**Kick-off: robotic lawn mower for mid-size gardens**

Our dealers need a battery mower that looks after a private lawn by itself, inside the owner's buried boundary wire. Owners want short grass every week without attending to the machine. We plan 20,000 a year at a factory cost of no more than 450 dollars.

**Work**
- Lawns up to 1,500 m², mowing and charging within 14 hours a day. Every spot is passed at least twice a week.
- Cutting width at least 210 mm.
- Cutting height from 25 to 50 mm, changed without tools and also by the weekly schedule.
- Slopes up to 40 per cent.
- Three hours of mowing per charge at an average of 45 W, on an 18 V nominal supply.

**Fits our present charging station**
- Its roof covers 800 mm in length, 550 mm in width and 320 mm in height.
- It supplies 21 V and 2 A through two sprung blades, each 10 mm wide, 37 mm apart and 165 mm above the ground. The mower drives against them nose first.

**Safety**
- It must comply with EN 50636-2-107. The blades must be at rest within 2 s of a press on the stop control, a lift or a tilt.
- It will meet trees, furniture and children's toys at full speed. It must notice each contact, turn away and take no damage.

**Environment and handling**
- It lives outdoors from spring to autumn, in sun, rain and wet clippings: IP44.
- One person carries it, so it weighs no more than 15 kg.
- The owner changes the blades with one hand tool.

The layout, materials, processes and suppliers are open. Please return with a layout, the load cases behind it, and a verdict on each line above, including the ones we miss.

---

## What the lawn and the slope demand

At 0.5 m/s a 240 mm cut covers 0.24 × 0.5 × 3,600 = 432 m² an hour, or about 1,300 m² in three hours, after which the controller sends the mower home. By then it has drawn 45 × 3 / 18 = 7.5 Ah. Charging that at 2 A takes about 4 hours, so 14 hours hold two cycles. That gives 2,600 m² a day, or 12 gross passes of 1,500 m² a week, with ample room for overlap and turns.

Cells of 2.5 Ah would make a pack of 7.5 Ah, which three hours empty even when it is new. I take cells of 3.5 Ah, dearer but no larger: 18 × 10.5 / 45 = 4.2 h, so the pack can lose a quarter of its charge with age and still last three hours, before any wheel brakes draw on it.

I assume 12 kg, with the centre of mass 100 mm ahead of the rear axle and 120 mm above the ground.

- **Slope:** 12 × 9.81 × 0.37 = 44 N, plus 11 N of rolling drag, makes 55 N.
- **Collision:** about 9 kg of chassis follows the shell at 0.5 m/s: 9 × 0.5² / 2 = 1.1 J.
- **Casters:** downhill the front carries 12 × 9.81 × (0.93 × 100 + 0.37 × 120) / 344 = 47 N. One caster may take it all, so each is sized for 60 N, down or sideways.

## Choosing the layout

| Question | Chosen | Alternative | Why it loses |
|---|---|---|---|
| Traction | two driven rear wheels, two casters | four driven wheels | two more gearmotors against the cost aim; two have the torque |
| Contact sensing | shell floating on four sprung posts | motor current | it reacts only once the mower is pushing, and cannot feel a lift |
| Cutting height | only the cutter moves | the whole chassis moves | about 90 N to raise instead of about 15 N |
| Blade drive | disc on the motor shaft | belt | extra pulleys and bearings in the wet; the motor fits under the lid anyway |
| Body | moulded tub and lid | die-cast aluminium | over twice the weight at equal wall, and machined seal faces |

The rear is laid out from the middle. The battery is 62 mm wide, each gearmotor is 112 mm long, and 15 mm stays free between them. This puts the motor flanges at 158 mm from the centre line and the tyres' middles 414 mm apart. The battery lies on the axle's line, where its weight helps grip.

The casters swivel at x = 366 mm, 236 mm apart. In a full turn their tyres pass the blade guard with 4.5 mm to spare, so a larger disc would push them outward or forward.

## Torque and force at each axis

| Axis | Needs | Has |
|---|---|---|
| Each wheel | 55 N × 0.12 m / 2 = 3.3 N m; 6.6 if one pulls alone in a turn | 5 N m rated, 10 peak |
| Blade disc | depends on the grass | 0.2 N m at 2,800 rpm, 59 W |
| Height | about 15 N of weight, plus the bellows | 60 N rated, 80 peak |

Each wheel sits on a 10 mm hexagon. A bearing in the motor flange carries the shaft 44 mm inboard of the tyre's middle. One bearing cannot hold a moment, so the gearbox's own output bearing takes the rest. With 50 N on the wheel and that bearing an assumed 20 mm further in, this is 50 × 44 / 20 = 110 N, and side forces on a cross slope add to it. The gearbox supplier must confirm it.

## A cutter that rises inside a sealed body

The blade motor stands in a cup on two 8 mm guide rods. A stepper behind it turns a Tr8 × 2 screw. Above the motor, the 65 mm screw would hang down to z 140 and meet the motor's top at z 143. The screw's lead angle is 5.2°, so it holds its height while thread friction exceeds 0.09. A rubber bellows closes the gap between tub and cup.

Three blades swing on shoulder screws. Each weighs 2.6 g and pulls outward with 0.0026 × 0.1025 × 293² = 23 N. They fold back from a stone, where a rigid bar would pass the blow to the shaft. A free-turning skid plate keeps grass off the spinning disc, and its three 12 mm holes reach the blade screws.

The guard's sides end 6 mm below the blades. Ahead and behind it stays above them, to let uncut grass in.

## A shell that feels a bump and a lift

Each post has a ball head in a rubber socket and a close-wound spring that bends. Its plunger can rise 8 mm. A magnet in the plunger is read through the closed floor of its well, so no sensor lead crosses the seal. Stiffer lift springs at the rear keep those posts seated in a collision.

The posts alone would let the shell pitch. A foam ring therefore stands behind the bumper, at the height of the blow. After 5 mm of free travel it takes 1.1 J in 7 mm, peaking near 2 × 1.1 / 0.007 = 310 N. An identical ring on the lid limits forward travel, and the two together limit sideways travel and turning. Two magnets in the bonnet tell the controller which side was hit.

## Materials and processes at 20,000 a year

| Pieces | Material and process | What it asks of the shape |
|---|---|---|
| Tub, bump bracket, cup, hood, wheels | PP-GF30, moulded | 2.5 to 3 mm main walls, draft; slides for the tub's motor pads |
| Lid, hatch frame, nose housing | PC-ABS, moulded | stays flat under seal and keypad |
| Bonnet, shells, tail, top panel | ASA, moulded in colour | hidden screws, no paint |
| Bumper, rear skirt | PP, moulded | tough at the hem |
| Drive tyres | TPE over the wheel | keyed by fins |
| Caster forks | DC01, 2.5 mm, stamped, painted | one channel, two bends |
| Wheel and disc hubs | sintered steel, zinc plated | hexagon and flat pressed in |
| Blades | 420 stainless, stamped, hardened, ground | flat |
| Bellows, boots, sockets | EPDM, pressed | strip off their cores |

The cost aim also favours repeats: four equal caster halves, four posts that differ only in a spring, two equal flanges and two equal foam rings. Below the bonnet the outer skin is split into two sides and a tail, because melt would not run round the whole lower ring.

Motors, battery, bearings, seals, display, switches and screws are bought.

## Water, leads and boards

The lid squeezes a 5 mm sponge cord into a 3.5 mm groove, by 30 per cent, under 16 screws. O-rings and lip seals close the drives, and a membrane vent lets the body breathe.

The main board lies flat behind the battery. Leads run in forks along the tub, and the blade motor's lead has a loop that follows its 40 mm of travel. Slack leads let the lid be held 180 mm above the tub while still plugged.

The stop button holds two switches closed at rest, so a broken lead also stops the mower.

## Assembly and service

1. Fit casters, rods, cup, lift and bellows to the tub; then bracket and guard.
2. Add boards, battery, drives and rear skirt.
3. Close the populated lid and fit the wheels.
4. Plug in the stop lead, snap the finished shell onto the posts, and plug in the charging lead from below.
5. Fit disc, blades and skid plate last.

For service, the charging plug comes off first, then the shell lifts a hand's breadth to reach the stop lead.

## Check against the brief

The changes named below are not yet in the model that follows: the wheel brakes, the handle's sensor, a cutter that can ride up, a way to feel low toys, a transistor in place of the input diode and the UV-stabilised grades must be in it before release.

| Target | Verdict |
|---|---|
| 800 × 550 × 320 mm | met: about 691 × 486 × 275 |
| 15 kg | 12 kg estimated; to be weighed |
| Cut at least 210 mm wide | met: 2 × (93 + 27) = 240 |
| Height 25 to 50 mm | met: 20 to 60, powered |
| 1,500 m², two passes a week | met on gross area; pattern to be tested |
| 40 per cent slope | torque met straight up, 3.3 of 5 N m; a turn on one wheel needs 6.6, so it draws on the peak rating, for a time the supplier must confirm; missed once stopped, until the wheels have brakes; grip on wet grass to be tested, also braked with the nose downhill: the rear tyres need 55 / 93 = 0.59 uphill, or twice that in a turn on one wheel, which steep turns must therefore avoid, and 44 / 62 = 0.71 braked, and if grass gives less, weight must move back or the tread bite deeper |
| 3 h at 45 W, 18 V | met when new: 18 × 10.5 / 45 = 4.2 h; with a quarter of the charge lost to age 0.75 × 4.2 = 3.15 h, which leaves both wheel brakes only 0.75 × 189 / 3 − 45 = 2 W, so a larger pack if they need more; to be tested with the wheel brakes drawing on the pack too |
| Charging station | contacts fit: centred 37 mm apart, 158 to 170 high; docking to be tested; a full charge missed: the pack is full at 5 × 4.2 = 21 V, so the input diode, which drops part of the station's 21 V, must give way to a transistor |
| Blades at rest in 2 s | missed in a lift by the handle, which is noticed late; otherwise 1.2 s estimated with shorted windings, to be tested |
| EN 50636-2-107, IP44 | standard missed until a lift by the handle stops the blades in time; the rest and IP44 to be tested |
| Contact noticed, no damage | missed for toys lower than 56 mm, which pass under the bumper's middle unfelt: it must reach lower, or the chassis must sense them; the rest to be tested |
| Sun | ASA skin suits it; the bare PC-ABS nose, its PC inset, the PC lenses and the PP bumper, rear skirt and wheels need UV-stabilised grades |
| Blade change | met: one driver, through the skid plate |
| 450 dollars | not costed, and a priced parts list is due before release; moulding, repeats and two drives serve it, while the 3.5 Ah cells add to the bill, as the wheel brakes and the handle's sensor will |

Weak spots, all still open:
- The cutter does not float, and at the lowest cut its cover is 11.5 mm above the ground, or 16.5 mm at the brief's 25 mm. A higher bump grounds it and takes weight off the wheels, so the cup must be able to ride up from its lift nut.
- A stop cuts the wheel motors' power and leaves only the drag of their gears: on a steep slope the mower creeps or rolls away. Each needs a brake that a spring closes when power goes, holding more than 44 × 0.12 = 5.3 N m at the wheel in case the other slips; it takes current, and its fit in the 15 mm beside the battery must be checked.
- The carrying handle is on the chassis, so lifting there is sensed by tilt, not by the posts. Its bar must be sprung and trip a sensor that cuts the blade before the rear wheels leave the ground; the trip force has to be tested.

design.py (build123d, millimetres) builds the pieces and their assembly, and ends with product, the parts list, where each made piece names the folder of its shop programs. Its other words: bodies: what moves as one, the first standing still; joins: how the copies of a body hold; joints: a tree, each at 0 in the pose drawn; stops: copies that meet at the end of a range; loops: pins that close a linkage; couples: gears, screws, belts and cables; rolls: how it runs on the floor; springs: their two ends; cables: drawn only; order: each copy with the way it comes from, and how far; show: about six seconds of the product at work; along: threaded on before the wire is fixed; slings: cloth or cord fast to two bodies; yearly: how many are made in a year; spec: the ratings, loads, sizes and flows of such a product; drives: what moves each axis; tools: tool points with their payload; unit: two parts of one bought reducer or screw. Part 1 of 4:

FILE: design.py
import functools
import math

from build123d import *

# x forward, y to the left, z up; the origin lies on the ground under the rear axle.

WALL = 3  # the large mouldings
BONNET_WALL = 3.4  # the melt has to run round the whole ring
DRAFT, SHUT_OFF = 1, 3  # the second where the halves of a mould meet along an upright edge
CORNER_R, ROOT_R = 1.5, 0.8  # inside corners where two walls meet, and at the roots of bosses and thick ribs
CRUSH = 0.24  # interference of the ribs in a moulded seat, twice the mould's tolerance and more
SCREW_HOLE, SCREW_PILOT, SCREW_BOSS = 4.6, 3.3, 8.5  # thread-forming screws 4.2
SMALL_HOLE, SMALL_PILOT, SMALL_BOSS = 3.2, 2.3, 6  # thread-forming screws 2.9

# ---- Skin: ribs from nose to tail, left half. Each rib crosses these lines:
# hem, sill, crest, fender, valley, flank, seam, crease, crown (x, y, z), and the rim of the top opening (x, y).
# The nose's ribs run straight from hem to seam.
RIBS = [
    [(487, 0, 56), (474, 0, 137), (469, 0, 151), (420, 0, 181), (363, 0)],
    [(486, 56, 56), (471, 55, 137), (465, 54, 151), (418, 42, 181), (363, 25)],
    [(475, 118, 56), (454, 112, 137), (447, 109, 153), (404, 83, 182), (358, 48)],
    [(449, 169, 56), (429, 159, 139), (421, 153, 157), (384, 116, 185), (348, 63)],
    [(406, 205, 56), (393, 185, 146), (387, 178, 163), (354, 130, 190), (332, 73)],
    [(361, 224, 56), (349, 195, 157), (345, 187, 172), (322, 137, 198), (308, 79)],
    [(315, 235, 56), (314, 230, 93), (314, 228, 99), (313, 223, 102), (311, 218, 107), (307, 207, 137), (304, 195, 166), (301, 187, 180), (289, 138, 207), (280, 82)],
    [(262, 239, 56), (262, 236, 96), (262, 229, 104), (260, 216, 105), (257, 202, 107), (258, 198, 143), (260, 191, 177), (258, 182, 190), (252, 137, 217), (246, 85)],
    [(210, 241, 56), (210, 238, 97), (210, 230, 106), (208, 209, 109), (205, 186, 115), (207, 186, 159), (212, 184, 194), (210, 176, 206), (206, 135, 229), (202, 87)],
    [(172, 242, 56), (166, 239, 98), (171, 231, 108), (171, 206, 115), (169, 177, 126), (174, 176, 177), (180, 177, 212), (178, 170, 221), (173, 132, 239), (169, 89)],
    [(142, 242, 56), (136, 240, 106), (146, 232, 114), (149, 206, 124), (149, 174, 142), (153, 172, 193), (158, 171, 226), (156, 164, 233), (152, 130, 244), (148, 90)],
    [(121, 242, 56), (132, 240, 144), (142, 232, 148), (146, 204, 154), (143, 173, 170), (142, 170, 208), (141, 166, 236), (139, 159, 242), (136, 127, 249), (132, 91)],
    [(99, 242, 56), (123, 239, 192), (132, 231, 196), (136, 202, 199), (130, 171, 207), (127, 167, 230), (122, 161, 245), (120, 154, 249), (118, 124, 253), (115, 91)],
    [(70, 242, 56), (89, 238, 238), (95, 229, 246), (96, 198, 247), (92, 167, 244), (91, 160, 249), (90, 153, 254), (89, 145, 256), (88, 120, 258), (87, 92)],
    [(34, 242, 56), (40, 237, 264), (42, 227, 272), (38, 194, 274), (42, 162, 261), (44, 153, 260), (44, 145, 260), (44, 137, 261), (44, 116, 262), (44, 94)],
    [(-14, 241, 56), (-14, 236, 268), (-16, 226, 275), (-22, 190, 279), (-16, 158, 265), (-14, 149, 263), (-14, 141, 263), (-14, 133, 263), (-14, 114, 264), (-14, 95)],
    [(-62, 239, 56), (-70, 234, 250), (-75, 224, 258), (-81, 190, 264), (-72, 158, 256), (-68, 149, 256), (-66, 141, 258), (-65, 133, 259), (-62, 114, 261), (-60, 95)],
    [(-116, 231, 56), (-122, 224, 211), (-129, 215, 219), (-133, 186, 227), (-120, 158, 233), (-114, 150, 239), (-109, 142, 244), (-106, 134, 247), (-101, 114, 253), (-96, 95)],
    [(-158, 220, 56), (-153, 214, 160), (-155, 206, 171), (-158, 182, 184), (-152, 157, 199), (-147, 147, 211), (-142, 138, 222), (-137, 131, 230), (-130, 111, 241), (-124, 92)],
    [(-182, 188, 56), (-177, 183, 135), (-176, 179, 150), (-175, 163, 166), (-173, 142, 182), (-169, 131, 196), (-164, 122, 209), (-159, 115, 220), (-149, 98, 233), (-140, 80)],
    [(-198, 126, 56), (-194, 123, 130), (-193, 121, 146), (-191, 112, 161), (-188, 101, 176), (-184, 94, 191), (-179, 88, 205), (-173, 83, 217), (-159, 68, 233), (-146, 56)],
    [(-202, 60, 56), (-199, 59, 130), (-198, 58, 146), (-196, 54, 161), (-193, 49, 176), (-189, 46, 191), (-184, 44, 205), (-178, 42, 217), (-162, 34, 233), (-147, 28)],
    [(-202, 0, 56), (-199, 0, 130), (-198, 0, 146), (-196, 0, 161), (-193, 0, 176), (-189, 0, 191), (-184, 0, 205), (-178, 0, 217), (-162, 0, 233), (-147, 0)],
]
STRAIGHT = (0.44, 0.52, 0.6, 0.68, 0.84)  # where the lines between hem and seam cross a straight rib
BLENDS = (0, 5, 7, 0, 16, 0, 0, 5, 0, 0)  # how far each line's rounding reaches
TAIL, SEAM, RIM = len(RIBS) - 1, 12.1, 17  # places on the skin: u counts ribs, v runs from the hem (0) to the rim
CROWN_X, CROWN_STEP = -150, 60
CROWN_Z = (195, 247, 267, 272, 271, 266, 257, 245, 231, 213, 191)  # centre line of the top panels
CROWN_R = 900  # their camber
PANEL_WALL, PANEL_RISE = 2.5, 3

SEAM_GAP, SEAM_TIGHT, SEAM_OPEN_TO = 2.5, 0.3, 9  # the seam stands open from the nose to rib 9
ARCH_R, ARCH_Z, ARCH_FROM_Y = 124, 127, 186
ARCH_NOTCH_Z, ARCH_REAR_X, REAR_HEM = 206, -132, 114
ARCH_LIP, ARCH_LIP_PROUD, ARCH_CORNER = 9, 1.2, 18
BUMPER_EDGE = [(0, 0, 100), (1.45, 1.45, 100), (1.85, 1.85, 112), (3, 3, 114), (4.3, 4.2, 118), (5.1, 4.8, 119), (5.6, 5.15, 116), (6, 5.35, 107)]  # u at the hem, u and z at the top
BUMPER_PROUD, BUMPER_BEVEL, BUMPER_DROP = 5, 10, 3
BUMPER_CHAMFER = [(300, 2.5), (340, 2.5), (400, 5), (500, 5)]  # x, and the height of the chamfer along its lower edge
BUMPER_RECESS = (96, 3)  # half width and height of the recess in the middle of that edge
SLIT = [(1.86, 2), (2.02, 8.5), (3.2, 8), (4.85, 5.5), (4.95, 2)]  # u, height over the seam
TRIM_WIDTH = [(0, 22), (3, 21), (6, 17), (10, 13), (15, 11)]  # u, width
TRIM_LAP, TRIM_LEDGE = 4, 4
PANEL_REAR_X, HATCH_GAP = -19, 2
NOSE_REAR, NOSE_HALF, NOSE_FOOT_HALF, NOSE_FOOT_Z = 378, 58, 39, 122
SHELL_LUGS = [(1.28, 11, 8), (3.2, 12, 3), (4.5, 12, 3.5), (7.6, 11, 5), (10.5, 11, 6), (14.5, 9, 11), (18.2, 11, 6), (19.8, 11, 4), (21.4, 11, 3)]  # u, reach, drop
TAIL_HALF = 120
PANEL_LUGS = [(5.2, 24, 9), (8.3, 21, 9), (12.2, 19, 9), (14.25, 19, 9)]
BUMPER_LUGS = 3  # the first shell lugs also carry the bumper
LUG_WIDTH = 12
POSTS = [(220, 105), (-85, 112)]  # each side
SOCKET_D, SOCKET_Z, SOCKET_H = 14, 214, 10
FRAME_SCREWS, FRAME_Z = [(8, 108), (-52, 108)], 233
CARRIER_SCREWS, CARRIER_Z = [(392, 68), (422, 68)], 150

# ---- Nose module
NOSE_FACE_X, NOSE_LEAN = 476, 15  # its face at the foot
NOSE_TOP, NOSE_SLOPE = (462, 174), 9  # the front edge of the housing's top, and its rise toward the rear
CAP_LENGTH, CAP_HALF, CAP_H = 80, (47, 38), 6.5  # half widths at rear and front
COLLAR = [(370, 187), (395, 183.5), (412, 179), (430, 171), (445, 162), (462, 152), (468, 142), (473, 118)]  # its top, x and z
CAP_SCREWS, NOSE_FEET = [(415, 31)], [(400, 53), (428, 51)]
COLLAR_BEAD = (4, 1.5)  # width and height of the rim along its edge
INSET, INSET_X, INSET_PANES = (42, 40, 1.6), -47, (3, 4)
GRILLE, GRILLE_Z, GRILLE_SLOTS, GRILLE_PITCH = (66, 16), 158, 5, 12.4
SLOT, SLOT_Y, GRILLE_SUNK, SILL = (8.4, 9), 6.6, 0.8, 3.5  # a slot, its middle over the sill, the grille's depth in the window, and the sill's bevel
CONTACT, CONTACT_Y, CONTACT_T = (27, 12.8), 1.5 * GRILLE_PITCH, 0.6  # each contact's bare face frames two slots
CONTACT_W, CONTACT_HEEL, CONTACT_FOOT, CONTACT_TOE = 11, 15.4, 12, 5  # its tab, the height of the tab's bend, from there to the screw, and beyond
CHARGE_X, PLUG_SEAT, PLUG_BEND, PLUG_ARM = 405, -3.5, 19, 24  # M8 socket and angled plug of the charging lead

# ---- Hatch and stop button
HINGE_X, HINGE_Z, HINGE_PIN, HINGE_Y, HINGE_R, HINGE_DEPTH = -1, 262.5, 5, 57, 20, 11
HATCH_OPEN, HATCH_REST, HATCH_REST_Z, HATCH_TOOTH = 90, (-97, 74), 253, (33, -14)
MAGNET_SINK = 0.5  # the hatch's magnets lie so deep in their bosses
STOP_X, STOP_SIZE, STOP_STEM_Y, STOP_TRAVEL = -123, (33, 78), 24, 5
STOP_GUIDE_Z, STOP_SEAT_Z, STOP_SLEEVE_TOP = 222, 249, 246
STOP_SWITCH, STOP_SWITCH_Y, STOP_SOCKET_AT = (16, 6.4, 9.5), 13, (-126, 90)

# ---- Rear wheels; their own z runs outward from the middle of the tyre
AXLE_Z, TRACK = 120, 414
TYRE_R, TYRE_BASE_R, RIM_R, TYRE_W, LUGS = 120, 111, 106, 46, 18
SPOKES, SPOKE_ANGLE, SPOKE_TIP, SPOKE_ROOT = 5, 4, (86, 15), (38, 17)  # along the spoke and half across
WEB_Z, HUB_CAP_R, HUB_CAP_Z, PLUG_R = 11, 34, 24, 19
HUB_SCREW_R, HUB_END_Z, HUB_D, HEX = 25, -18, 18, 10
HUB_FLANGE = (60, WEB_Z - WALL - 4, WEB_Z - WALL)  # diameter, from, to

# ---- Chassis
TUB = [(-140, -146), (283, -146), (325, -72), (325, 72), (283, 146), (-140, 146)]
TUB_R, TUB_DRAFT, RIM_Z, LID_Z = 22, 1.5, 168, 171
WELL_Z, FLOOR_Z, STEP_X = 64, 118, 58  # undersides of the rear well and of the floor over the cutter
CORD, GROOVE_W, GROOVE_H, RIM_W, LID_LIP = 5, 6, 3.5, 8.5, 12  # the sponge cord is squeezed by 30%, with about 30 N a screw
LID_SCREWS = [(-100, 159, 90), (-50, 159, 90), (50, 159, 90), (125, 159, 90), (225, 159, 90), (317, 112, 30), (338, 40, 0), (-153, 45, 180)]  # x, y, and the way its ear points
SKIRT_SCREWS, SKIRT_Z = [(-155, 66), (-177, 66)], 110
GRIP_HALF, GRIP_BAR = 52, (-194, -176, 82)  # the carrying handle: half its hand hole, and its bar from, to and top
PAD_Y, PAD_BORE, FLANGE_T, FLANGE_PITCH = 158, 46.3, 3.5, 50
RING_BORE, RING_LEAD, RING_ROOM = 49.2, (2, 18), 2.8  # O-ring 46 x 2: its bore, the length and angle of the lead-in, and its room behind that
GEARBOX_D, GEARBOX_L, GEARBOX_PCD, GEARBOX_BOSS, DRIVE_MOTOR_L, DRIVE_SHAFT = 42, 50, 35, 25, 62, 12
AXLE_BEARING_Z, AXLE_SEAL_Z = 2.6, 10
BATTERY, BATTERY_X, BATTERY_Z, CLAMP_Z = (100, 62, 76), -4, 70, 148
CLAMP_SCREWS = [(-38, 42, 80), (-38, -42, 80), (80, 0, 133)]
MAIN_BOARD, MAIN_AT, MAIN_HOLES = (220, 68), (-97, 0, 78), [(x, y) for x in (-105, -35, 35, 105) for y in (-29, 29)]
MAIN_PLUGS = {"battery": (0, 24), "switch": (-18, 24), "dock": (18, 24), "left drive": (-88, 22), "right drive": (88, 22), "blade": (-56, 22), "lift": (56, 24)}
MAIN_PLUGS |= {"loop": (-50, -27), "panel": (14, -28)}
PANEL_BOARD, PANEL_AT, PANEL_HOLES = (120, 38), (-116, 0, 196), [(x, y) for x in (-55, 55) for y in (-12, 12)]  # it hangs in the lid and gathers the lid's leads
PANEL_PLUGS = {"main": (0, -11), "stop": (42, -12), "hall 3": (27, -12), "hall 4": (-42, -12), "hall 1": (42, 12), "display": (14, 12), "keypad": (-14, 14), "bump": (-31, 12), "hall 2": (-43, 12)}
BUMP_BOARD, BUMP_AT, BUMP_HOLES = (216, 18), (268, 0, 165), [(-60, 0), (60, 0)]
BUMP_SENSOR_Y, BUMP_MAGNET, BUMP_MAGNET_Z = 100, (10, 3), 176
LOOP_PLUG, HALL_PLUG, BUMP_PLUG = (10, 0), (9, 0), (-84, 0)
SINK, SINK_AT = (28, 8), (-56, 2)  # under the blade's bridge
CABLE_RUNS = {"blade": (5, 84, 152), "dock": (5, -76, 146), "loop": (3, 74, 158)}  # diameter, y, z
LID_RUNS = {"hall 1": (2.5, 94, 163), "hall 2": (2.5, -94, 163), "bump": (2.5, -80, 163)}
CABLE_FORKS, LID_FORKS = (90, 135), (-30, 70, 160)
LOOP_BOARD, LOOP_AT, LOOP_HOLES = (110, 24), (302, 0, 131), [(-22, 0), (22, 0)]
HALL_BOARD, HALL_HOLES, HALL_GAP, BOARD_T = (46, 22), [(-18, 0), (18, 0)], 3, 1.6
DOME, DOME_Z, CONSOLE, CONSOLE_Z, TURRET_Z = (-142, 252, -73, 73), 209, (-101, -14, -64, 64), 222, 234
DISPLAY_AT, DISPLAY_BEZEL, DISPLAY_PITCH = (-47, -14), (40, 68), (42, 78)
SWITCH_PANEL = 2
SWITCH_AT, GLAND_AT, VENT_AT, TAIL_AT = (-60, 46), (288, 0), (60, 45), (-92, -14)

# ---- Casters; their own origin lies on the ground under the swivel
SWIVEL_X, SWIVEL_Y, TRAIL = 366, 118, 22
CASTER_R, CASTER_BASE_R, CASTER_RIM_R, CASTER_W, CASTER_BLOCKS = 48, 44.5, 40, 35, 14
CASTER_FLANGE = (41.5, 14.2)  # radius and inner face of the flanges that trap the tyre
FORK_T, FORK_IN, FORK_W, FORK_Z, FORK_TIP, FORK_R = 2.5, 42, 30, 102, 11, 6
FORK_HOLE, AXLE_HOLE, STEM_D, STEM_COLLAR_D = 6.4, 8.4, 10, 14
SWIVEL_LOW, SWIVEL_HIGH = 110, 163  # the ends of the bearings' boss

# ---- Cutter, drawn at its highest
SPINDLE_X, CUT_Z, LIFT = 200, 60, 40
DISC_R, DISC_Z, DISC_SCREW_R, PIVOT_R = 100, 69, 16, 93
BLADE, BLADE_EYE, BLADE_HOLE, BLADE_BEVEL = (35, 18, 0.6), 8, 5.3, 20
SKID_R, SKID_Z, SKID_T, SKID_SCREW_R = 104, 55, 1.5, 19
SKID_BEARING_Z, COVER_T, SKID_PILOT = 56.5, 2, 2.7
GUARD_R, GUARD_Z, GUARD_T, GUARD_SCREW_R = 128, 78, 2.5, 34
GUARD_HEM, GUARD_SIDE_HEM, GUARD_OPENING = 66, 54, 70  # it stays over the uncut grass ahead and behind, and comes below the blades at the sides
DISC_HUB_D, DISC_FLANGE = 14, (44, DISC_Z + WALL, DISC_Z + 8)  # diameter, from, to
CUP_R, CUP_Z, CUP_TOP, EAR_Z = 42, 82, 196, 171
BLADE_MOTOR, BLADE_MOTOR_PCD = (57, 55), 36
ROD_AT, ROD_D, ROD_L, LEAD_X, LEAD = (-42, 51), 8, 80, -66, 2  # from the spindle
DECK_Z, HOOD_Z, HOOD_SCREWS = 202, 132, [(-40, 77), (-99, 28)]
STEPPER, STEPPER_L, STEPPER_PITCH, LEAD_L = 42.3, 23, 31, 65
COLLAR_R, COLLAR_Z, CLAMP_W = 49, 110, 7
RING_R, RING_GROOVE = 24, 1.55  # O-ring 46 x 2 under the blade motor

# ---- Shell posts; their own z = 0 is the lid's top
POST_WELL, POST_DEPTH, POST_LIFT = 22, 22, 8
POST_RING, POST_RING_BORE, POST_RING_DEPTH, POST_RING_LEAD = (21.5, 1.5), 24.3, 2.3, (0.7, 20)  # the O-ring on the cap's spigot; its bore and depth in the well's mouth, and the length and angle of the lead-in
CAP_SPIGOT = (POST_WELL - 0.1, 4)  # diameter, and length down to its lead-in
POST_SCREW_X, POST_SPRING, POST_BALL, POST_BALL_Z, POST_NECK = 19, (10, 32), 10, 48, 5.4
STOP_SPRING = (0.8, 10.8, STOP_SEAT_Z - FRAME_Z)  # wire, outside diameter, fitted length
LIFT_SPRING, REAR_SPRING = (0.8, 17, POST_DEPTH - 3), (1.3, 17.4, POST_DEPTH - 3)  # the chassis hangs on the front pair with 21 N and on the rear pair with 62 N; they trip at 9 and 44
BUMP_SPRING = (1.8, 13.6, POST_SPRING[1] - POST_SPRING[0])  # the four hold the shell against its pull of 7 N on a 40% slope
SPIGOT_R = BUMP_SPRING[1] / 2 - BUMP_SPRING[0] - 0.03  # room for the epoxy

# ---- Bump stops: a foam ring at the bumper's height takes a collision, and a second one on the lid keeps the shell from turning
BUMP, HEAD_ON = 6, 12  # the shell's travel forward and sideways, and backward
BUFFER, BUFFER_GAP, NOSE_GAP, PEG_D = (16, 44, 20), 3, 5, 16.6  # bore, outside, height; the gap round it, and ahead of the front one
BUFFER_X, BUFFER_Z, TOWER_X, TOWER_D, TOWER_Z = 446, 69, 12, 30, 224
BRACKET_SCREWS, BRACKET_TOP = [(278, 26), (340, 20)], 104


# ---------------------------------------------------------------- plain forms


def both(points):
    """Each plan point and its twin on the other side."""
    return [(p[0], side * p[1], *p[2:]) for p in points for side in (1, -1)]


def paired(shapes):
    return [*shapes, *(s.mirror(Plane.XZ) for s in shapes)]


def lerp(table, at):
    """The rest of a table's row, read between the rows at its first value."""
    a, b = next(((a, b) for a, b in zip(table, table[1:]) if at <= b[0]), table[-2:])
    return [p + (q - p) * (at - a[0]) / (b[0] - a[0]) for p, q in zip(a[1:], b[1:])]


def steps(start, end, count):
    return [start + (end - start) * k / count for k in range(count + 1)]


def polar(r, angle):
    return r * math.cos(math.radians(angle)), r * math.sin(math.radians(angle))


def lean(height, draft=DRAFT):
    return abs(height) * math.tan(math.radians(draft))


def slope(height, angle):
    return math.copysign(lean(height, angle), height)


def post(d, tip, root, at=(0, 0), draft=0.6):
    """A drafted boss or core pin along z, d across at its tip."""
    place = Plane((at[0], at[1], tip), z_dir=(0, 0, root - tip))
    return Solid.make_cone(d / 2, d / 2 + lean(root - tip, draft), abs(root - tip), place)


def pin(d, mouth, end, at=(0, 0)):
    """A core pin along z, d across at the mouth of its hole."""
    return post(d - 2 * lean(end - mouth, 0.55), end, mouth, at, 0.55)


def rod(d, z0, z1, at=(0, 0)):
    return Solid.make_cylinder(d / 2, abs(z1 - z0), Plane((at[0], at[1], min(z0, z1))))


def ribbed_seat(d, floor, mouth, at=(0, 0)):
    """The seat for a ring d across: behind a lead-in, the ring crushes eight ribs in a slightly wider bore."""
    start = mouth + math.copysign(0.7, floor - mouth)
    ribs = [rod(1.2, floor, start, tuple(Vector(at) + polar((d - CRUSH) / 2 + 0.6, a))) for a in range(20, 360, 45)]
    return rod(d + 0.1, floor, start, at) - ribs + post(d + 0.2, start, mouth, at, 30)


def section(*points):
    """An upright face through (radius, z) or (x, z) corners, to revolve or extrude."""
    return Face(Wire.make_polygon([(r, 0, z) for r, z in points]))


def rounded(face, r, *corners):
    """An upright face with the corners nearest to these (radius, z) or (x, z) rounded."""
    return face.fillet_2d(r, [face.vertices().sort_by_distance((x, 0, z))[0] for x, z in corners])


def level_edges(shape, *levels):
    return [e for z in levels for e in shape.edges() if all(abs((e @ t).Z - z) < 0.001 for t in (0, 0.4, 1))]


def footed(shapes, z, r=ROOT_R):
    """Bosses, ribs or walls with a fillet where they stand on the level z or hang from it."""
    way = 1 if shapes[0].center().Z > z else -1
    slab = rod(2000, z, z - 20 * way)
    joined = slab + shapes
    return (joined.fillet(r, [e for e in level_edges(joined, z) if e.length < 6000]) - slab).solids()


def side_view(points, half=300):
    """A side profile (x, z), extruded to both sides."""
    return Solid.extrude(section(*points).moved(Pos(0, -half, 0)), (0, 2 * half, 0))


def outline(points, r=0, grow=0, z=0):
    """A level outline through corner points (counter-clockwise), moved outward by grow and rounded by r + grow."""
    corners = [Vector(*p[:2], z) for p in points]
    ways = [(b - a).normalized() for a, b in zip(corners, corners[1:] + corners[:1])]
    edges, ends = [], []
    for p, a, b in zip(corners, ways[-1:] + ways[:-1], ways):
        out = Vector(a.Y + b.Y, -a.X - b.X) / (1 + a.dot(b))
        turn = a.cross(b).Z / (1 + a.dot(b))
        back = (r + math.copysign(1, turn) * grow) * abs(turn) if r else 0
        ends.append((p + out * grow - a * back, a, p + out * grow + b * back))
    for (start, way, end), following in zip(ends, ends[1:] + ends[:1]):
        edges += [Edge.make_tangent_arc(start, way, end)] if r else []
        edges.append(Edge.make_line(end, following[0]))
    return Wire(edges)


def block(points, tip, root, r=0, grow=0, draft=DRAFT):
    """A drafted prism along z that has the outline at its tip and widens toward its root."""
    return Solid.make_loft([outline(points, r, grow, tip), outline(points, r, grow + lean(root - tip, draft), root)], ruled=True)


def box(x0, x1, y0, y1):
    return [(x0, y0), (x1, y0), (x1, y1), (x0, y1)]


def rib(a, b, tip, root, t=1.6):
    """A drafted rib between two plan points."""
    a, b = Vector(*a[:2]), Vector(*b[:2])
    side = Vector(a.Y - b.Y, b.X - a.X).normalized() * t / 2
    return block([tuple(p) for p in (a - side, b - side, b + side, a + side)], tip, root, draft=0.6)


def closed(faces):
    solid = Solid(Shell(faces))
    return solid.fix() if solid.volume > 0 else Solid(solid.wrapped.Reversed()).fix()


def rails(sections):
    """A solid through like polygons: each corner runs along a smooth rail."""
    knots = [0, 0, 0, *range(len(sections) - 2), *[len(sections) - 3] * 3]
    lines = [Edge.make_bspline(points, knots, 3) for points in zip(*sections)]
    sides = [Face.make_surface_from_curves(a, b) for a, b in zip(lines, lines[1:] + lines[:1])]
    return closed(sides + [Face(Wire.make_polygon(sections[k])) for k in (0, -1)])


def flipped(points):
    return [Vector(p.X, -p.Y, p.Z) for p in points]


def across(sections):
    """The sections of the left half, continued over the centre line."""
    return [flipped(s) for s in sections[:0:-1]] + sections


# ---------------------------------------------------------------- the skin


def spline_weights(t, spans):
    k = min(max(int(t), 0), spans - 1)
    t -= k
    return k, ((1 - t) ** 3 / 6, (3 * t**3 - 6 * t**2 + 4) / 6, (1 + 3 * t + 3 * t**2 - 3 * t**3) / 6, t**3 / 6)


def crown(x, y):
    """Height of the top panels' outer face."""
    k, weights = spline_weights((x - CROWN_X) / CROWN_STEP, len(CROWN_Z) - 3)
    return sum(w * z for w, z in zip(weights, CROWN_Z[k:])) - y**2 / (2 * CROWN_R)


@functools.cache
def cage():
    """The skin's control net: the ribs, with a pair of points beside each rounded line."""
    net = []
    for *lines, rim in RIBS:
        hem, *lines = [Vector(p) for p in (*lines, (*rim, crown(*rim) - PANEL_RISE))]
        lines = [hem, *(hem + (lines[0] - hem) * f for f in STRAIGHT if len(lines) == 4), *lines]
        row = []
        for k, (p, reach) in enumerate(zip(lines, BLENDS)):
            beside = [p + (q - p) * min(reach / (q - p).length, 1 / 3) for q in lines[k - 1 : k + 2 : 2] if reach]
            row += [*beside[:1], p, *beside[1:]]
        net.append([row[0] * 2 - row[1], *row, row[-1] * 2 - row[-2]])
    return [[tuple(p) for p in row] for row in (flipped(net[1]), *net, flipped(net[-2]))]


@functools.cache
def skin(u, v, depth=0):
    """A point of the skin, or that deep under it."""
    if not 0 <= u <= TAIL:
        return flipped([skin(-u if u < 0 else 2 * TAIL - u, v, depth)])[0]
    if depth:
        outward = (skin(u + 0.3, v) - skin(u - 0.3, v)).cross(skin(u, v + 0.5) - skin(u, v - 0.5))
        return skin(u, v) - outward.normalized() * depth
    (i, a), (j, b) = spline_weights(u, TAIL), spline_weights(v, RIM)
    near = [(m * n, p) for m, row in zip(a, cage()[i:]) for n, p in zip(b, row[j : j + 4])]
    return Vector(*(sum(w * p[axis] for w, p in near) for axis in range(3)))


def uphill(u, v, mm):
    """The v that lies so many millimetres further up the rib."""
    return v + mm * 0.1 / (skin(u, v + 0.05) - skin(u, v - 0.05)).length


def solve(falling, low, high):
    """Where a falling function passes zero."""
    for _ in range(24):
        middle = (low + high) / 2
        low, high = (middle, high) if falling(middle) > 0 else (low, middle)
    return low


def inward(u, v):
    """The level direction square to a line of the skin."""
    along = skin(u + 0.05, v) - skin(u - 0.05, v)
    return Vector(-along.Y, along.X).normalized()


def sheet(low, high, depth, rows):
    """The left half of the skin between two lines, each a function of u and depth."""
    grid = [[skin(u, v, depth) for v in steps(low(u, depth), high(u, depth), rows)] for u in steps(0, TAIL, 6 * TAIL)]
    return Face.make_surface_from_array_of_points(grid, tol=0.08, min_deg=3, max_deg=3)


def band(low, high, rows, wall=WALL):
    """The wall of the skin all round between two lines."""
    sheets = [sheet(low, high, depth, rows) for depth in (0, wall)]
    edges = [s.edges().sort_by(SortBy.LENGTH)[2:] for s in sheets]
    return closed(paired(sheets + [Face.make_surface_from_curves(a, b) for a, b in zip(*edges)]))


def shell_edge(u, depth):
    return uphill(u, SEAM, depth / 6)


def bonnet_edge(u, depth):
    gap = lerp([(0, SEAM_GAP), (SEAM_OPEN_TO - 0.4, SEAM_GAP), (SEAM_OPEN_TO + 0.4, SEAM_TIGHT), (TAIL, SEAM_TIGHT)], u)[0]
    return uphill(u, SEAM, gap + depth / 6)


def opening_edge(u, depth):
    return uphill(u, RIM, TRIM_LAP + depth / 4)


def over_skin(low, high, rows):
    """All that lies over the wall's inner quarter, left half: bosses and lugs end against it."""
    return Solid.extrude(sheet(lambda u, d: low, lambda u, d: high, 0.77 * WALL, rows), (0, 0, 200))


def lug_place(edge, u, reach, drop):
    """A lug's place: its origin on the pad under the wall's inner edge, x toward the screw."""
    v = edge(u, WALL)
    p = skin(u, v, WALL)
    return Plane((p.X, p.Y, round(p.Z - drop)), x_dir=inward(u, v), z_dir=(0, 0, 1)).location


def lug_screws(edge, lugs):
    return [tuple((lug_place(edge, *lug) * Pos(lug[1], 0)).position) for lug in lugs]


def lug_block(reach, back=4, top=20, draft=SHUT_OFF):
    return block(box(-back, reach + LUG_WIDTH / 2, -LUG_WIDTH / 2, LUG_WIDTH / 2), -WALL, top, draft=draft)


def lug_pocket(reach, back=0.7):
    """What the cavity takes away over a lug's pad."""
    return block(box(-back, reach + LUG_WIDTH, -LUG_WIDTH / 2 - 1, LUG_WIDTH / 2 + 1), 0, 24)


@functools.cache
def bumper_frames():
    """Along the bumper's left half: foot, way up, way out, height, and the share of its swell."""
    frames = []
    for u in [*steps(0, 5.6, 42), *steps(5.68, BUMPER_EDGE[-1][0], 7)]:
        top_u, z = lerp(BUMPER_EDGE, u)
        foot, top = skin(u, 0), skin(top_u, solve(lambda v: z - skin(top_u, v).Z, 0, SEAM))
        up, out = (top - foot).normalized(), -inward((u + top_u) / 2, 1)
        swell = min(1, 0.15 + (BUMPER_EDGE[-1][0] - u) * 4)
        frames.append((foot, up, (out - up * out.dot(up)).normalized(), (top - foot).length, swell))
    return frames


def bumper_lug_places():
    """Under each of the shell's front lugs: a place on the bumper's inner top edge, and the reach from there to the screw."""
    edge, places = [foot + up * height - out * 2.7 for foot, up, out, height, _ in bumper_frames()], []
    for x, y, _ in lug_screws(shell_edge, SHELL_LUGS[:BUMPER_LUGS]):
        p = min((a + (b - a) * t for a, b in zip(edge, edge[1:]) for t in steps(0, 1, 16)), key=lambda p: math.hypot(p.X - x, p.Y - y))
        way = Vector(x - p.X, y - p.Y)
        places.append((Plane((p.X, p.Y, round(p.Z - 2.5, 1)), x_dir=way, z_dir=(0, 0, 1)).location, way.length))
    return places


def slit_section(u, corners):
    """Corners given as (up the wall, out of it) from the seam."""
    p, out = skin(u, SEAM), (skin(u, SEAM) - skin(u, SEAM, 1))
    up = (skin(u, SEAM + 0.3) - skin(u, SEAM - 0.3)).normalized()
    return [p + up * a + out * b for a, b in corners]


def nose_plan():
    return [(NOSE_REAR, -NOSE_HALF), (500, -NOSE_HALF + 6), (500, NOSE_HALF - 6), (NOSE_REAR, NOSE_HALF)]


def nose_notch(play):
    """The V in which the nose module ends below."""
    half = [(NOSE_FOOT_HALF + play / 2, NOSE_FOOT_Z - play), (NOSE_HALF + 10 + play * 1.4, NOSE_FOOT_Z + 32), (NOSE_HALF + 12, 220)]
    return Solid.extrude(Face(Wire.make_polygon([(360, y, z) for y, z in half + [(-y, z) for y, z in half[::-1]]])), (140, 0, 0))


# ---------------------------------------------------------------- shell


def arch_lip():
    """The raised edge of the left wheel arch."""
    r = ARCH_R + ARCH_LIP
    face = Face.make_surface_from_array_of_points([[skin(u, v) + (0, ARCH_LIP_PROUD, 0) for v in steps(0, 2.4, 24)] for u in steps(9.4, 17.6, 48)], tol=0.05, min_deg=3, max_deg=3)
    front, rear = (Vector(polar(r, a)) + (0, ARCH_Z) for a in (3, 147))
    foot = [(r + ARCH_CORNER + 1, 40), (r + ARCH_CORNER, 62), (r + 7, 71), (r + 2, 84)]  # it follows the corner down to the hem
    edges = [Edge.make_three_point_arc(front, (0, ARCH_Z + r), rear), *Wire.make_polygon([rear, (0, 40), *foot, front], close=False).edges()]
    return Solid.extrude(face, (0, -ARCH_LIP_PROUD - WALL / 2, 0)) & Solid.extrude(Plane.XZ * Face(Wire(edges)), (0, 300, 0))


@functools.cache
def shell_ring():
    lugs = [(lug_place(shell_edge, *lug), lug[1]) for lug in SHELL_LUGS]
    screws = lug_screws(shell_edge, SHELL_LUGS)
    feet = [place.position.Z for place, _ in bumper_lug_places()]
    room = [[foot + up * a + out * b for a, b in ((-15, -12), (-15, 12), (height + 0.3, 12), (height + 0.3, -12))] for foot, up, out, height, _ in bumper_frames()]
    room[-1] = [p - Vector(0.4, 0, 0) for p in room[-1]]
    notch_x = -math.sqrt(ARCH_R**2 - (ARCH_NOTCH_Z - ARCH_Z) ** 2)
    front, hem = Vector(polar(ARCH_R, 3)) + (0, ARCH_Z), RIBS[0][0][2]
    heel, toe = (ARCH_REAR_X - 14, REAR_HEM - 1), (ARCH_R + 2 + ARCH_CORNER, hem - 1)
    with BuildPart() as shell:
        add(band(lambda u, depth: 0, shell_edge, 60))
        add(paired([arch_lip()]))
        with BuildSketch(Plane.XZ.offset(ARCH_FROM_Y), Plane.XZ.offset(-ARCH_FROM_Y - 70)):
            with BuildLine():
                ThreePointArc(front, (0, ARCH_Z + ARCH_R), (notch_x, ARCH_NOTCH_Z))
                rear = Polyline((notch_x, ARCH_NOTCH_Z), (ARCH_REAR_X + 12, ARCH_NOTCH_Z - 2), (ARCH_REAR_X, ARCH_Z + 30), (ARCH_REAR_X - 1, REAR_HEM + 14))
                TangentArc(rear @ 1, heel, tangent=rear % 1)
                Polyline(heel, (heel[0], 40), (toe[0], 40), toe)
                down = Line(front, (ARCH_R + 2, hem + ARCH_CORNER))
                TangentArc(down @ 1, toe, tangent=down % 1)
            make_face()
        extrude(amount=70, mode=Mode.SUBTRACT)  # wheel arches
        Box(1100, 600, hem + 0.5, align=(Align.CENTER, Align.CENTER, Align.MIN), mode=Mode.SUBTRACT)  # level hem
        Box(300, 600, REAR_HEM, align=(Align.MAX, Align.CENTER, Align.MIN), mode=Mode.SUBTRACT)  # raised rear hem
        add([rails(across(room)), nose_notch(0.4) & block(box(440, 510, -80, 80), 100, 160)], mode=Mode.SUBTRACT)
        add(paired(Compound([place * lug_block(reach) for place, reach in lugs]).cut(over_skin(SEAM - 2.5, SEAM + 1, 16)).solids()))
        add(paired([place * lug_pocket(reach) for place, reach in lugs]), mode=Mode.SUBTRACT)
        add(paired([post(SCREW_BOSS + 0.5, foot, screw[2] - 1, screw) for screw, foot in zip(screws, feet)]))  # pillars down to the bumper
        add(paired([post(SCREW_HOLE, foot - 1, screw[2] + 1, screw, 0.5) for screw, foot in zip(screws, feet + [s[2] - WALL for s in screws[BUMPER_LUGS:]])]), mode=Mode.SUBTRACT)
    return shell.part


def tail_room(grow):
    return block(box(-230, -156, -TAIL_HALF, TAIL_HALF), 100, 280, grow=grow, draft=SHUT_OFF)


def make_left_shell():
    with BuildPart() as half:
        add(shell_ring() - tail_room(0))
        split(bisect_by=Plane((0, 0.1, BUMPER_EDGE[0][2]), z_dir=(0, 1, -lean(1, 0.6))))  # the melt would not run round the whole ring: a butt joint under the nose module
    return half.part


def make_right_shell():
    with BuildPart() as half:
        add(make_left_shell().mirror(Plane.XZ))
    return half.part


def make_tail():
    with BuildPart() as tail:
        add(shell_ring() & tail_room(-SEAM_TIGHT))
    return tail.part


def magnet_tube(at):  # holds a magnet over the bump board
    d, depth = BUMP_MAGNET
    return post(d + 3, BUMP_MAGNET_Z, 270, at) - [rod(d + 0.1, BUMP_MAGNET_Z, BUMP_MAGNET_Z + depth, at), pin(d - 1, BUMP_MAGNET_Z + 1, 271, at)]


def make_bonnet():
    lugs = [(lug_place(opening_edge, *lug), lug[1]) for lug in PANEL_LUGS]
    bosses = [*lug_screws(shell_edge, SHELL_LUGS), *((*p, FRAME_Z) for p in FRAME_SCREWS), *((*p, CARRIER_Z) for p in CARRIER_SCREWS)]
    slit = rails([slit_section(u, [(-3, -6), (-3, 3), (h - 0.5, 3), (h + 1, -6)]) for u in steps(SLIT[0][0], SLIT[-1][0], 60) for h in lerp(SLIT, u)])
    tubes = [post(SCREW_BOSS, p[2], p[2] + 45, p) - pin(SCREW_PILOT, p[2] - 1, p[2] + 46, p) for p in bosses]
    tubes += [post(SOCKET_D + 4, SOCKET_Z, 270, p) - pin(SOCKET_D, SOCKET_Z - 1, 271, p) for p in POSTS]
    tubes += [magnet_tube((BUMP_AT[0], BUMP_SENSOR_Y))]
    with BuildPart() as bonnet:
        add(band(bonnet_edge, opening_edge, 30, BONNET_WALL))
        add([*paired([slit]), block(nose_plan(), 200, 130, 8, draft=0.5)], mode=Mode.SUBTRACT)
        add(paired(Compound(tubes + [place * lug_block(reach, 3.2) for place, reach in lugs]).cut(over_skin(SEAM - 0.5, RIM + 0.3, 30)).solids()))
        add(paired([place * lug_pocket(reach, 1.2) for place, reach in lugs]), mode=Mode.SUBTRACT)
        add(paired([post(SCREW_HOLE, p[2] - WALL - 1, p[2] + 1, p) for p in lug_screws(opening_edge, PANEL_LUGS)]), mode=Mode.SUBTRACT)
    return bonnet.part


def buffer_room(rear, front, tip, root, grow=0):
    """The oval in which a buffer stands free, between the middles of its round ends."""
    r = BUFFER[1] / 2 + BUFFER_GAP
    return block(box(rear - r, front + r, -r, r), tip, root, r - 0.5, grow, 0.6)


def buffer_pocket():
    """Behind the bumper's middle: a shelf, the wall that hangs from it round the front buffer, and three ribs."""
    foot, up, out, top, _ = bumper_frames()[0]
    edge, front = foot + up * top - out * 2.7, BUFFER_X + NOSE_GAP - BUFFER_GAP
    shelf, rear, half = round(edge.Z - 2.5, 1), BUFFER_X - 10, BUFFER[1] / 2 + BUFFER_GAP + WALL
    in_wall = [foot + up * a + out * (b - WALL / 2) for a, b in ((0, BUMPER_PROUD), (top - BUMPER_BEVEL - 3, BUMPER_PROUD), (top - BUMPER_BEVEL - 0.5, 3), (top - 3.5, 2.7), (top, 0.3))]
    with BuildPart() as pocket:
        add(block([(rear, -half - 2), (edge.X + 8, -half - 9), (edge.X + 8, half + 9), (rear, half + 2)], shelf - WALL, shelf + 1.6))
        add(buffer_room(rear - 30, front, BUFFER_Z - 5, shelf - 1, WALL - 0.4) & block(box(rear + 1, 500, -50, 50), BUFFER_Z - 6, shelf))
        add([rib((front + 15, y), (500, y), BUFFER_Z, shelf - 1, 2) for y in (-14, 0, 14)])
        add(buffer_room(rear - 30, front, shelf + 2, BUFFER_Z - 6), mode=Mode.SUBTRACT)
        add(side_view([*((p.X, p.Z) for p in in_wall), (400, 110), (400, 50)]), mode=Mode.INTERSECT)
    return pocket.part, block(box(rear - 5, edge.X + 1.5, -half - 10, half + 10), shelf, shelf + 24)


def make_bumper():
    sections, (pocket, over_shelf), (half, height) = [], buffer_pocket(), BUMPER_RECESS
    for foot, up, out, top, swell in bumper_frames():
        face, step, low = BUMPER_PROUD * swell, 3 * swell, -BUMPER_DROP * swell
        edge = low + lerp(BUMPER_CHAMFER, foot.X)[0]
        outside = [(low, face - 2), (edge, face), (top - BUMPER_BEVEL - 1, face), (top - BUMPER_BEVEL, step), (top - 3, step - 0.3), (top, 0.3)]
        inside = [(top, 0.3 - WALL), (top - 4, step - WALL - 0.3), (top - BUMPER_BEVEL - 1, step - WALL), (top - BUMPER_BEVEL - 4, face - WALL), (low, face - WALL)]
        sections.append([foot + up * a + out * b for a, b in outside + inside])
    with BuildPart() as bumper:
        add([rails(across(sections)), pocket])
        add([over_shelf, block(box(440, 510, -half, half), RIBS[0][0][2] - BUMPER_DROP + height, 40, draft=20)], mode=Mode.SUBTRACT)
        add(paired([place * lug_block(reach, 4, 1.6, DRAFT) for place, reach in bumper_lug_places()]))
        add(paired([place * lug_pocket(reach, 1.6) for place, reach in bumper_lug_places()]), mode=Mode.SUBTRACT)
        add(paired([place * post(SCREW_HOLE, -WALL - 1, 1, (reach, 0)) for place, reach in bumper_lug_places()]), mode=Mode.SUBTRACT)
    return bumper.part


def make_left_lens():  # a dark red strip with no lamp behind it
    with BuildPart() as lens:
        heights = [(u, *lerp(SLIT, u)) for u in steps(SLIT[0][0], SLIT[-1][0], 60)]
        add(rails([slit_section(u, [(0.25, -0.8), (h - 0.05, -0.8), (h + 0.3, -WALL), (0.62, -WALL)]) for u, h in heights]))
    return lens.part


def make_right_lens():
    with BuildPart() as lens:
        add(make_left_lens().mirror(Plane.XZ))
    return lens.part


def make_rear_skirt():
    plan = [(-196, 60), (-196, -60), (-188, -130), (-168, -176), (-120, -176), (-120, 176), (-168, 176), (-188, 130)]
    (rear, front, top), hand = GRIP_BAR, box(-230, -151, -GRIP_HALF, GRIP_HALF)
    grip = box(rear, front, -GRIP_HALF - 1.5, GRIP_HALF + 1.5)
    with BuildPart() as bar:
        add(block(grip, top, WELL_Z, draft=3, grow=-1))
        fillet(bar.faces().sort_by(Axis.Z)[-1].edges().filter_by(Axis.Y), 6)
        add(block(grip, top - WALL - 0.5, WELL_Z - 1, grow=-1 - WALL, draft=3), mode=Mode.SUBTRACT)
    with BuildPart() as skirt:
        add(block(plan, SKIRT_Z, WELL_Z, 16, -4, 3))
        fillet(skirt.faces().sort_by(Axis.Z)[-1].edges(), 5)
        add(block(plan, SKIRT_Z - WALL, WELL_Z - 1, 16, -4 - WALL, 3) - block(hand, WELL_Z - 2, SKIRT_Z, 8, WALL), mode=Mode.SUBTRACT)
        add(block(hand, WELL_Z - 2, SKIRT_Z + 1, 8), mode=Mode.SUBTRACT)  # hand hole
        add(bar.part)
        add(side_view([(-147, 120), (-145, 50), (-100, 50), (-100, 120)]), mode=Mode.SUBTRACT)  # open toward the tub
        add([rod(SCREW_HOLE, SKIRT_Z - 5, SKIRT_Z, p) for p in both(SKIRT_SCREWS)], mode=Mode.SUBTRACT)
    return skirt.part


# ---------------------------------------------------------------- top panels


def crown_layer(rise, thickness):
    """From the top panels' face, raised by rise, straight down by thickness (up, if that is negative)."""
    grid = [[(x, y, crown(x, y) + rise) for y in steps(-102, 102, 8)] for x in steps(-156, 354, 34)]
    return Solid.extrude(Face.make_surface_from_array_of_points(grid, tol=0.02, min_deg=3, max_deg=3), (0, 0, -thickness))


def trim_point(u, inset):
    """The plan point that lies so far inside the trim's outer edge."""
    p = skin(u, RIM) + inward(u, RIM) * inset
    return p.X, p.Y


def trim_end():
    return solve(lambda u: skin(u, RIM).X - PANEL_REAR_X, 0, TAIL)


def plan_prism(left):
    """An upright prism whose outline runs through the left half's points, from the centre line round both sides."""
    curve = Edge.make_spline([(x, -y, 150) for x, y in left[:0:-1]] + [(x, y, 150) for x, y in left])
    return Solid.extrude(Face(Wire([curve, Edge.make_line(curve @ 1, curve @ 0)])), (0, 0, 150))


def make_trim():
    sections = []
    for u in steps(0, trim_end(), 60):
        width, edge, lap = lerp(TRIM_WIDTH, u)[0], skin(u, RIM).Z, skin(u, uphill(u, RIM, TRIM_LAP + 1)).Z
        top, under = crown(*trim_point(u, width)), crown(*trim_point(u, width + TRIM_LEDGE)) - PANEL_WALL - 0.1
        face = [(0.5, 0.9 * edge + 0.1 * lap + 0.15), (0.2, edge + 1.2), (0.45 * width, 0.5 * (edge + top) + 1.2), (width - 0.2, top - 0.4)]
        ledge = [(width, top - PANEL_WALL - 0.1), (width + TRIM_LEDGE, under), (width + TRIM_LEDGE - 0.2, under - 1.6)]
        back = [(width - 2, top - 4.4), (TRIM_LAP + 1.8, lap - 0.8), (TRIM_LAP + 1, lap + 0.15)]
        sections.append([Vector(*trim_point(u, inset), z) for inset, z in face + ledge + back])
    with BuildPart() as trim:
        add(rails(across(sections)))
    return trim.part


def make_centre_panel():
    bosses = [post(SCREW_BOSS, p[2], p[2] + 30, p) - pin(SCREW_PILOT, p[2] - 1, p[2] + 31, p) for p in lug_screws(opening_edge, PANEL_LUGS)]
    keeper = post(4, HINGE_Z + HINGE_PIN / 2 + 0.3, 275, (HINGE_X, HINGE_Y + 5))  # holds a hinge pin in its cradle
    with BuildPart() as panel:
        add(crown_layer(0, PANEL_WALL))
        add(plan_prism([trim_point(u, lerp(TRIM_WIDTH, u)[0] + 0.6) for u in steps(0, 16, 32)]), mode=Mode.INTERSECT)
        split(bisect_by=Plane.YZ.offset(PANEL_REAR_X))
        add(paired(Compound([*bosses, keeper]).cut(crown_layer(-1.5, -60)).solids()))
    return panel.part


def make_hatch():
    length, width = STOP_SIZE
    (tip, face), outer = HATCH_TOOTH, HINGE_R + HINGE_DEPTH
    tooth = [(tip + 0.2, face + 7), HATCH_TOOTH]  # meets the end of the frame's notch when the hatch stands open
    hoop = [polar(HINGE_R, a) for a in steps(190, 258.5, 7)] + [(-2.9, 0), (3.1, 0), *tooth] + [polar(outer, a) for a in steps(360 + math.degrees(math.asin(face / outer)), 182, 12)]
    gooseneck = side_view([(HINGE_X + x, HINGE_Z + z) for x, z in [(-outer - 0.3, 5), (0.1 - HINGE_R, 5.6), *((x + 0.3, z) for x, z in hoop)]])
    magnet_boss = post(9, HATCH_REST_Z, 270, HATCH_REST) - rod(6.1, HATCH_REST_Z, HATCH_REST_Z + 3 + MAGNET_SINK, HATCH_REST)
    backbone = rib((STOP_X - 11, HINGE_Y), (HINGE_X - outer + 3, HINGE_Y), FRAME_Z, 275)
    with BuildPart() as hatch:
        add(crown_layer(0.3, PANEL_WALL))
        add(plan_prism([trim_point(u, 0) for u in steps(TAIL, 14, 24)]), mode=Mode.INTERSECT)
        split(bisect_by=Plane.YZ.offset(PANEL_REAR_X - HATCH_GAP), keep=Keep.BOTTOM)
        with BuildSketch(Plane.XY.offset(220)):
            with Locations((STOP_X - 10, 0)):
                RectangleRounded(length + 23, width + 3, 7)
        extrude(amount=60, mode=Mode.SUBTRACT)  # round the stop button
        add(paired([*(magnet_boss - crown_layer(-1, -40)).solids(), *(backbone & crown_layer(-1, 11)).solids()]))
        fillet(hatch.edges(Select.NEW), ROOT_R)
        add(paired([gooseneck & block(box(-40, 40, HINGE_Y - 1.9, HINGE_Y + 1.9), FRAME_Z - WALL, 272, draft=0.6)]))
        add(paired([Solid.make_cylinder(HINGE_PIN / 2, 9, Plane((HINGE_X, HINGE_Y - 1, HINGE_Z), x_dir=(1, 0, 0), z_dir=(0, 1, 0)))]))
    return hatch.part

def make_hatch_frame():
    half = [(58, 26), (18, 50), (18, 116), (-60, 116), (-76, 86), (-108, 86), (-138, 42)]
    under, cradle_y, middle, sunk = FRAME_Z - WALL, HINGE_Y + 4.6, (STOP_X, 0), HATCH_REST_Z - 3 - MAGNET_SINK
    slot = side_view([(HINGE_X + x, HINGE_Z + z) for x, z in ((-2.9, 6), (-2.65, -1.2), (-1.2, -2.6), (1.2, -2.6), (2.65, -1.2), (2.9, 6))])
    notch = block(box(HINGE_X + HATCH_TOOTH[1], 30, HINGE_Y - 4, HINGE_Y + 2.6), under, FRAME_Z + 1, draft=0)
    oval, (length, width, _) = (TOWER_X, TOWER_X + HEAD_ON + 1 - BUFFER_GAP), STOP_SWITCH  # in a head-on collision it stays clear of the lid's buffer
    side_rib = rib((HATCH_REST[0] - 8, HATCH_REST[1]), (14, HATCH_REST[1]), FRAME_Z + 13, under + 1, 2)
    cross_rib = rib((-104, -HATCH_REST[1] - 3), (-104, HATCH_REST[1] + 3), FRAME_Z + 12, under + 1)
    with BuildPart() as cradle:  # of the hatch's pin
        add([rib((HINGE_X - 9, cradle_y), (HINGE_X + 9, cradle_y), HINGE_Z + 2, under + 1, 3), rib((HINGE_X, cradle_y), (HINGE_X, HATCH_REST[1] + 3), HINGE_Z - 6, under + 1, 2)])
        fillet([e for e in cradle.edges(Select.NEW) if e.length > 10], CORNER_R)
    with BuildPart() as frame:
        add(block(half + [(x, -y) for x, y in half[::-1]], FRAME_Z, under, 6))
        add([block(box(-100, -30, -62, 62), under - 1, FRAME_Z + 1, 6), *paired([notch])], mode=Mode.SUBTRACT)  # window over the keypad, notches for the hinge teeth
        add(buffer_room(*oval, FRAME_Z + 9, under + 1, WALL))
        fillet(frame.edges(Select.NEW), CORNER_R)
        add(buffer_room(*oval, FRAME_Z + 10, under - 1), mode=Mode.SUBTRACT)
        add([*paired([side_rib, post(9, HATCH_REST_Z, under + 1, HATCH_REST)]), post(14, STOP_SLEEVE_TOP, under + 1, middle)])
        fillet(level_edges(frame.edges(Select.NEW), FRAME_Z), ROOT_R)
        add(cross_rib)
        add(paired([rod(6.1, sunk, HATCH_REST_Z, HATCH_REST), pin(5.4, under - 1, sunk - 2, HATCH_REST)]), mode=Mode.SUBTRACT)
        add(paired([part - slot - notch for part in footed(cradle.solids(), FRAME_Z)]))
        add([*paired([post(12.6, STOP_GUIDE_Z, under + 1, (STOP_X, STOP_STEM_Y))]), post(13.6, STOP_GUIDE_Z, under + 1, middle)])
        fillet(frame.edges(Select.NEW), ROOT_R)
        add([*paired([post(8.7, STOP_GUIDE_Z - 1, FRAME_Z + 1, (STOP_X, STOP_STEM_Y))]), post(9.4, STOP_GUIDE_Z - 1, STOP_SEAT_Z, middle)], mode=Mode.SUBTRACT)  # the long sleeve guides the button
        with BuildSketch(Plane.XY.offset(under)):
            with Locations(both([(STOP_X, STOP_SWITCH_Y)])):
                Rectangle(length + 0.4, width + 0.4)
        extrude(amount=WALL, mode=Mode.SUBTRACT)  # the stop switches snap in
        add([rod(SCREW_HOLE, under, FRAME_Z, p) for p in both(FRAME_SCREWS)], mode=Mode.SUBTRACT)
    return frame.part


def make_stop_button():
    length, width = STOP_SIZE
    plan, skirt_z, stem = box(STOP_X - length / 2, STOP_X + length / 2, -width / 2, width / 2), 241, (STOP_X, STOP_STEM_Y)
    stems = paired([(post(7.8, STOP_GUIDE_Z, 270, stem) + post(11, STOP_SEAT_Z, 270, stem)) - pin(SCREW_PILOT, STOP_GUIDE_Z - 1, 271, stem)])
    middle = post(9, STOP_GUIDE_Z, 270, (STOP_X, 0)) + post(12.6, STOP_SLEEVE_TOP + STOP_TRAVEL, 270, (STOP_X, 0)) - pin(5.2, STOP_GUIDE_Z - 1, 271, (STOP_X, 0))
    with BuildPart() as room:
        add(block(plan, 270, skirt_z - 1, 6, -2.6) - crown_layer(-0.5, -40))
        fillet(room.faces().sort_by(SortBy.AREA)[-2:].sort_by(Axis.Z)[-1].edges(), 1)
    with BuildPart() as button:
        add(block(plan, 270, skirt_z, 6, -0.6) - crown_layer(2, -40))
        add(room.part, mode=Mode.SUBTRACT)
        add(Compound([*stems, middle]).cut(crown_layer(0.5, -40)).solids())
    return button.part


def make_stop_switch():
    length, width, depth = STOP_SWITCH
    with BuildPart() as switch:
        Box(length + 2, width + 1.6, 1.2, align=(Align.CENTER, Align.CENTER, Align.MIN))
        Box(length, width, depth, align=(Align.CENTER, Align.CENTER, Align.MAX))
        add(rod(3.5, STOP_GUIDE_Z - FRAME_Z, -depth))
        add([side_view([(end * (length / 2 - 0.1), 0.2 - WALL), (end * (length / 2 + 0.7), -0.4 - WALL), (end * (length / 2 - 0.1), -7)], 2) for end in (1, -1)])  # snap wedges
    return switch.part


# ---------------------------------------------------------------- nose module


def cap_place():
    """On the housing's sloping top, at the middle of its front edge."""
    return Pos(NOSE_TOP[0], 0, NOSE_TOP[1]) * Rot(0, NOSE_SLOPE, 0)


def grille_place():
    """On the housing's leaning face, at the middle of the window's sill; z points out."""
    x = NOSE_FACE_X - lean(GRILLE_Z - NOSE_FOOT_Z, NOSE_LEAN)
    return Plane((x, 0, GRILLE_Z), x_dir=(0, 1, 0), z_dir=(math.cos(math.radians(NOSE_LEAN)), 0, math.sin(math.radians(NOSE_LEAN)))).location


def cap_plan(front=0):
    return [(-CAP_LENGTH, -CAP_HALF[0]), (front, -CAP_HALF[1]), (front, CAP_HALF[1]), (-CAP_LENGTH, CAP_HALF[0])]


def make_nose_housing():
    def tower(inset):
        rings = []
        for z in (NOSE_FOOT_Z - 10, 200):
            front, flare, rear = NOSE_FACE_X - slope(z - NOSE_FOOT_Z, NOSE_LEAN), slope(NOSE_TOP[1] - z, 1.5), NOSE_TOP[0] - CAP_LENGTH + 2
            half = [(front, CAP_HALF[1] + flare), (rear - flare, CAP_HALF[0] + flare)]
            rings.append(outline([(x, -y) for x, y in half[::-1]] + half, 4, -inset, z))
        return Solid.make_loft(rings, ruled=True)

    def collar(depth):
        return side_view([*((x - depth, z - 0.7 * depth) for x, z in COLLAR), (COLLAR[-1][0] - depth + 2, 105), (360, 105)], 70)

    half, (bead_w, bead_h) = GRILLE[0] / 2, COLLAR_BEAD
    sill = [outline([(-half + 0.2, 0.4), (-half + 6, low), (half - 6, low), (half - 0.2, 0.4)], z=z) for low, z in ((-SILL, 0.1), (0.2, -GRILLE_SUNK - 0.3))]
    with BuildPart() as housing:
        add([tower(0), collar(0), *(collar(-bead_h) - block(nose_plan(), 100, 200, 8, -1.3 - bead_w, 0.6)).solids()])
        add([tower(PANEL_WALL), collar(PANEL_WALL)], mode=Mode.SUBTRACT)
        add(Compound(paired([post(4, CARRIER_Z, 195, p) for p in NOSE_FEET])).intersect(collar(1)).solids())
        add(block(nose_plan(), 200, 100, 8, -0.4, 0.5), mode=Mode.INTERSECT)
        add(nose_notch(0), mode=Mode.INTERSECT)
        split(bisect_by=Plane(cap_place()), keep=Keep.BOTTOM)
        with BuildSketch(grille_place()):
            Polygon((-half, 0), (half, 0), (half + 0.5, 25), (-half - 0.5, 25), align=None)
        extrude(amount=5, both=True, mode=Mode.SUBTRACT)  # window
        add(grille_place() * Solid.make_loft(sill, ruled=True), mode=Mode.SUBTRACT)
    return housing.part


def inset_body(play):
    length, width, depth = INSET
    return block(box(-length / 2, length / 2, -width / 2, width / 2), -depth, 1, 11, play, 15)


def make_nose_cap():
    outside = [outline(cap_plan(), 6, grow, z) for grow, z in ((0.8, 0), (0, 2.6), (-1.6, 5), (-4.5, CAP_H))]
    inside = [outline(cap_plan(), 8, grow, z) for grow, z in ((-1.2, -1), (-5.5, CAP_H - 3))]
    top = cap_place() * Pos(0, 0, CAP_H)
    with BuildPart() as cap:
        add(cap_place() * Solid.make_loft(outside, ruled=True))
        add(cap_place() * Solid.make_loft(inside, ruled=True), mode=Mode.SUBTRACT)
        add(top * block([(-70, -36), (-18, -30), (-18, 30), (-70, 36)], -0.4, 1, 8, draft=45), mode=Mode.SUBTRACT)  # shallow field
        add(top * Pos(INSET_X, 0, 0) * inset_body(0.1), mode=Mode.SUBTRACT)
        bosses = paired([post(SCREW_BOSS, CARRIER_Z, 200, p) - pin(SCREW_PILOT, CARRIER_Z - 1, 201, p) for p in CAP_SCREWS])
        add([b.split(Plane(top).offset(-1.8), Keep.BOTTOM) for b in bosses])
    return cap.part


def make_nose_inset():
    length, width, _ = INSET
    with BuildPart() as inset:
        add(inset_body(0))
        split(bisect_by=Plane.XY, keep=Keep.BOTTOM)
        add([block(box(x - 0.3, x + 0.3, 4 - width / 2, width / 2 - 4), -0.3, 1, draft=30) for x in steps(-length / 2, length / 2, INSET_PANES[0])[1:-1]], mode=Mode.SUBTRACT)
        add([block(box(4 - length / 2, length / 2 - 4, y - 0.3, y + 0.3), -0.3, 1, draft=30) for y in steps(-width / 2, width / 2, INSET_PANES[1])[1:-1]], mode=Mode.SUBTRACT)
    return inset.part


def make_grille():
    width, height = GRILLE
    with BuildPart() as grille:
        add(block(box(-width / 2, width / 2, 0, height), -GRILLE_SUNK, -2.6, 2, -0.15))
        add(block(box(-width / 2 - 1, width / 2 + 1, -2, height + 0.5), -2.5, -3.7, 2))  # flange behind the window
        with Locations((0, SLOT_Y)), GridLocations(GRILLE_PITCH, 0, GRILLE_SLOTS, 1):
            add(block(box(-SLOT[0] / 2, SLOT[0] / 2, -SLOT[1] / 2, SLOT[1] / 2), -4, 0, 1.5), mode=Mode.SUBTRACT)
        with Locations((CONTACT_Y, 0), (-CONTACT_Y, 0)):
            add(block(box(-CONTACT_W / 2, CONTACT_W / 2, CONTACT_HEEL - 1.8, 25), -4, 0, grow=0.2), mode=Mode.SUBTRACT)  # the contacts' tabs pass here
    return grille.part


def contact_screws():
    x, _, z = (grille_place() * Pos(0, CONTACT_HEEL, -GRILLE_SUNK)).position
    return both([(x - CONTACT_FOOT, CONTACT_Y, z)])
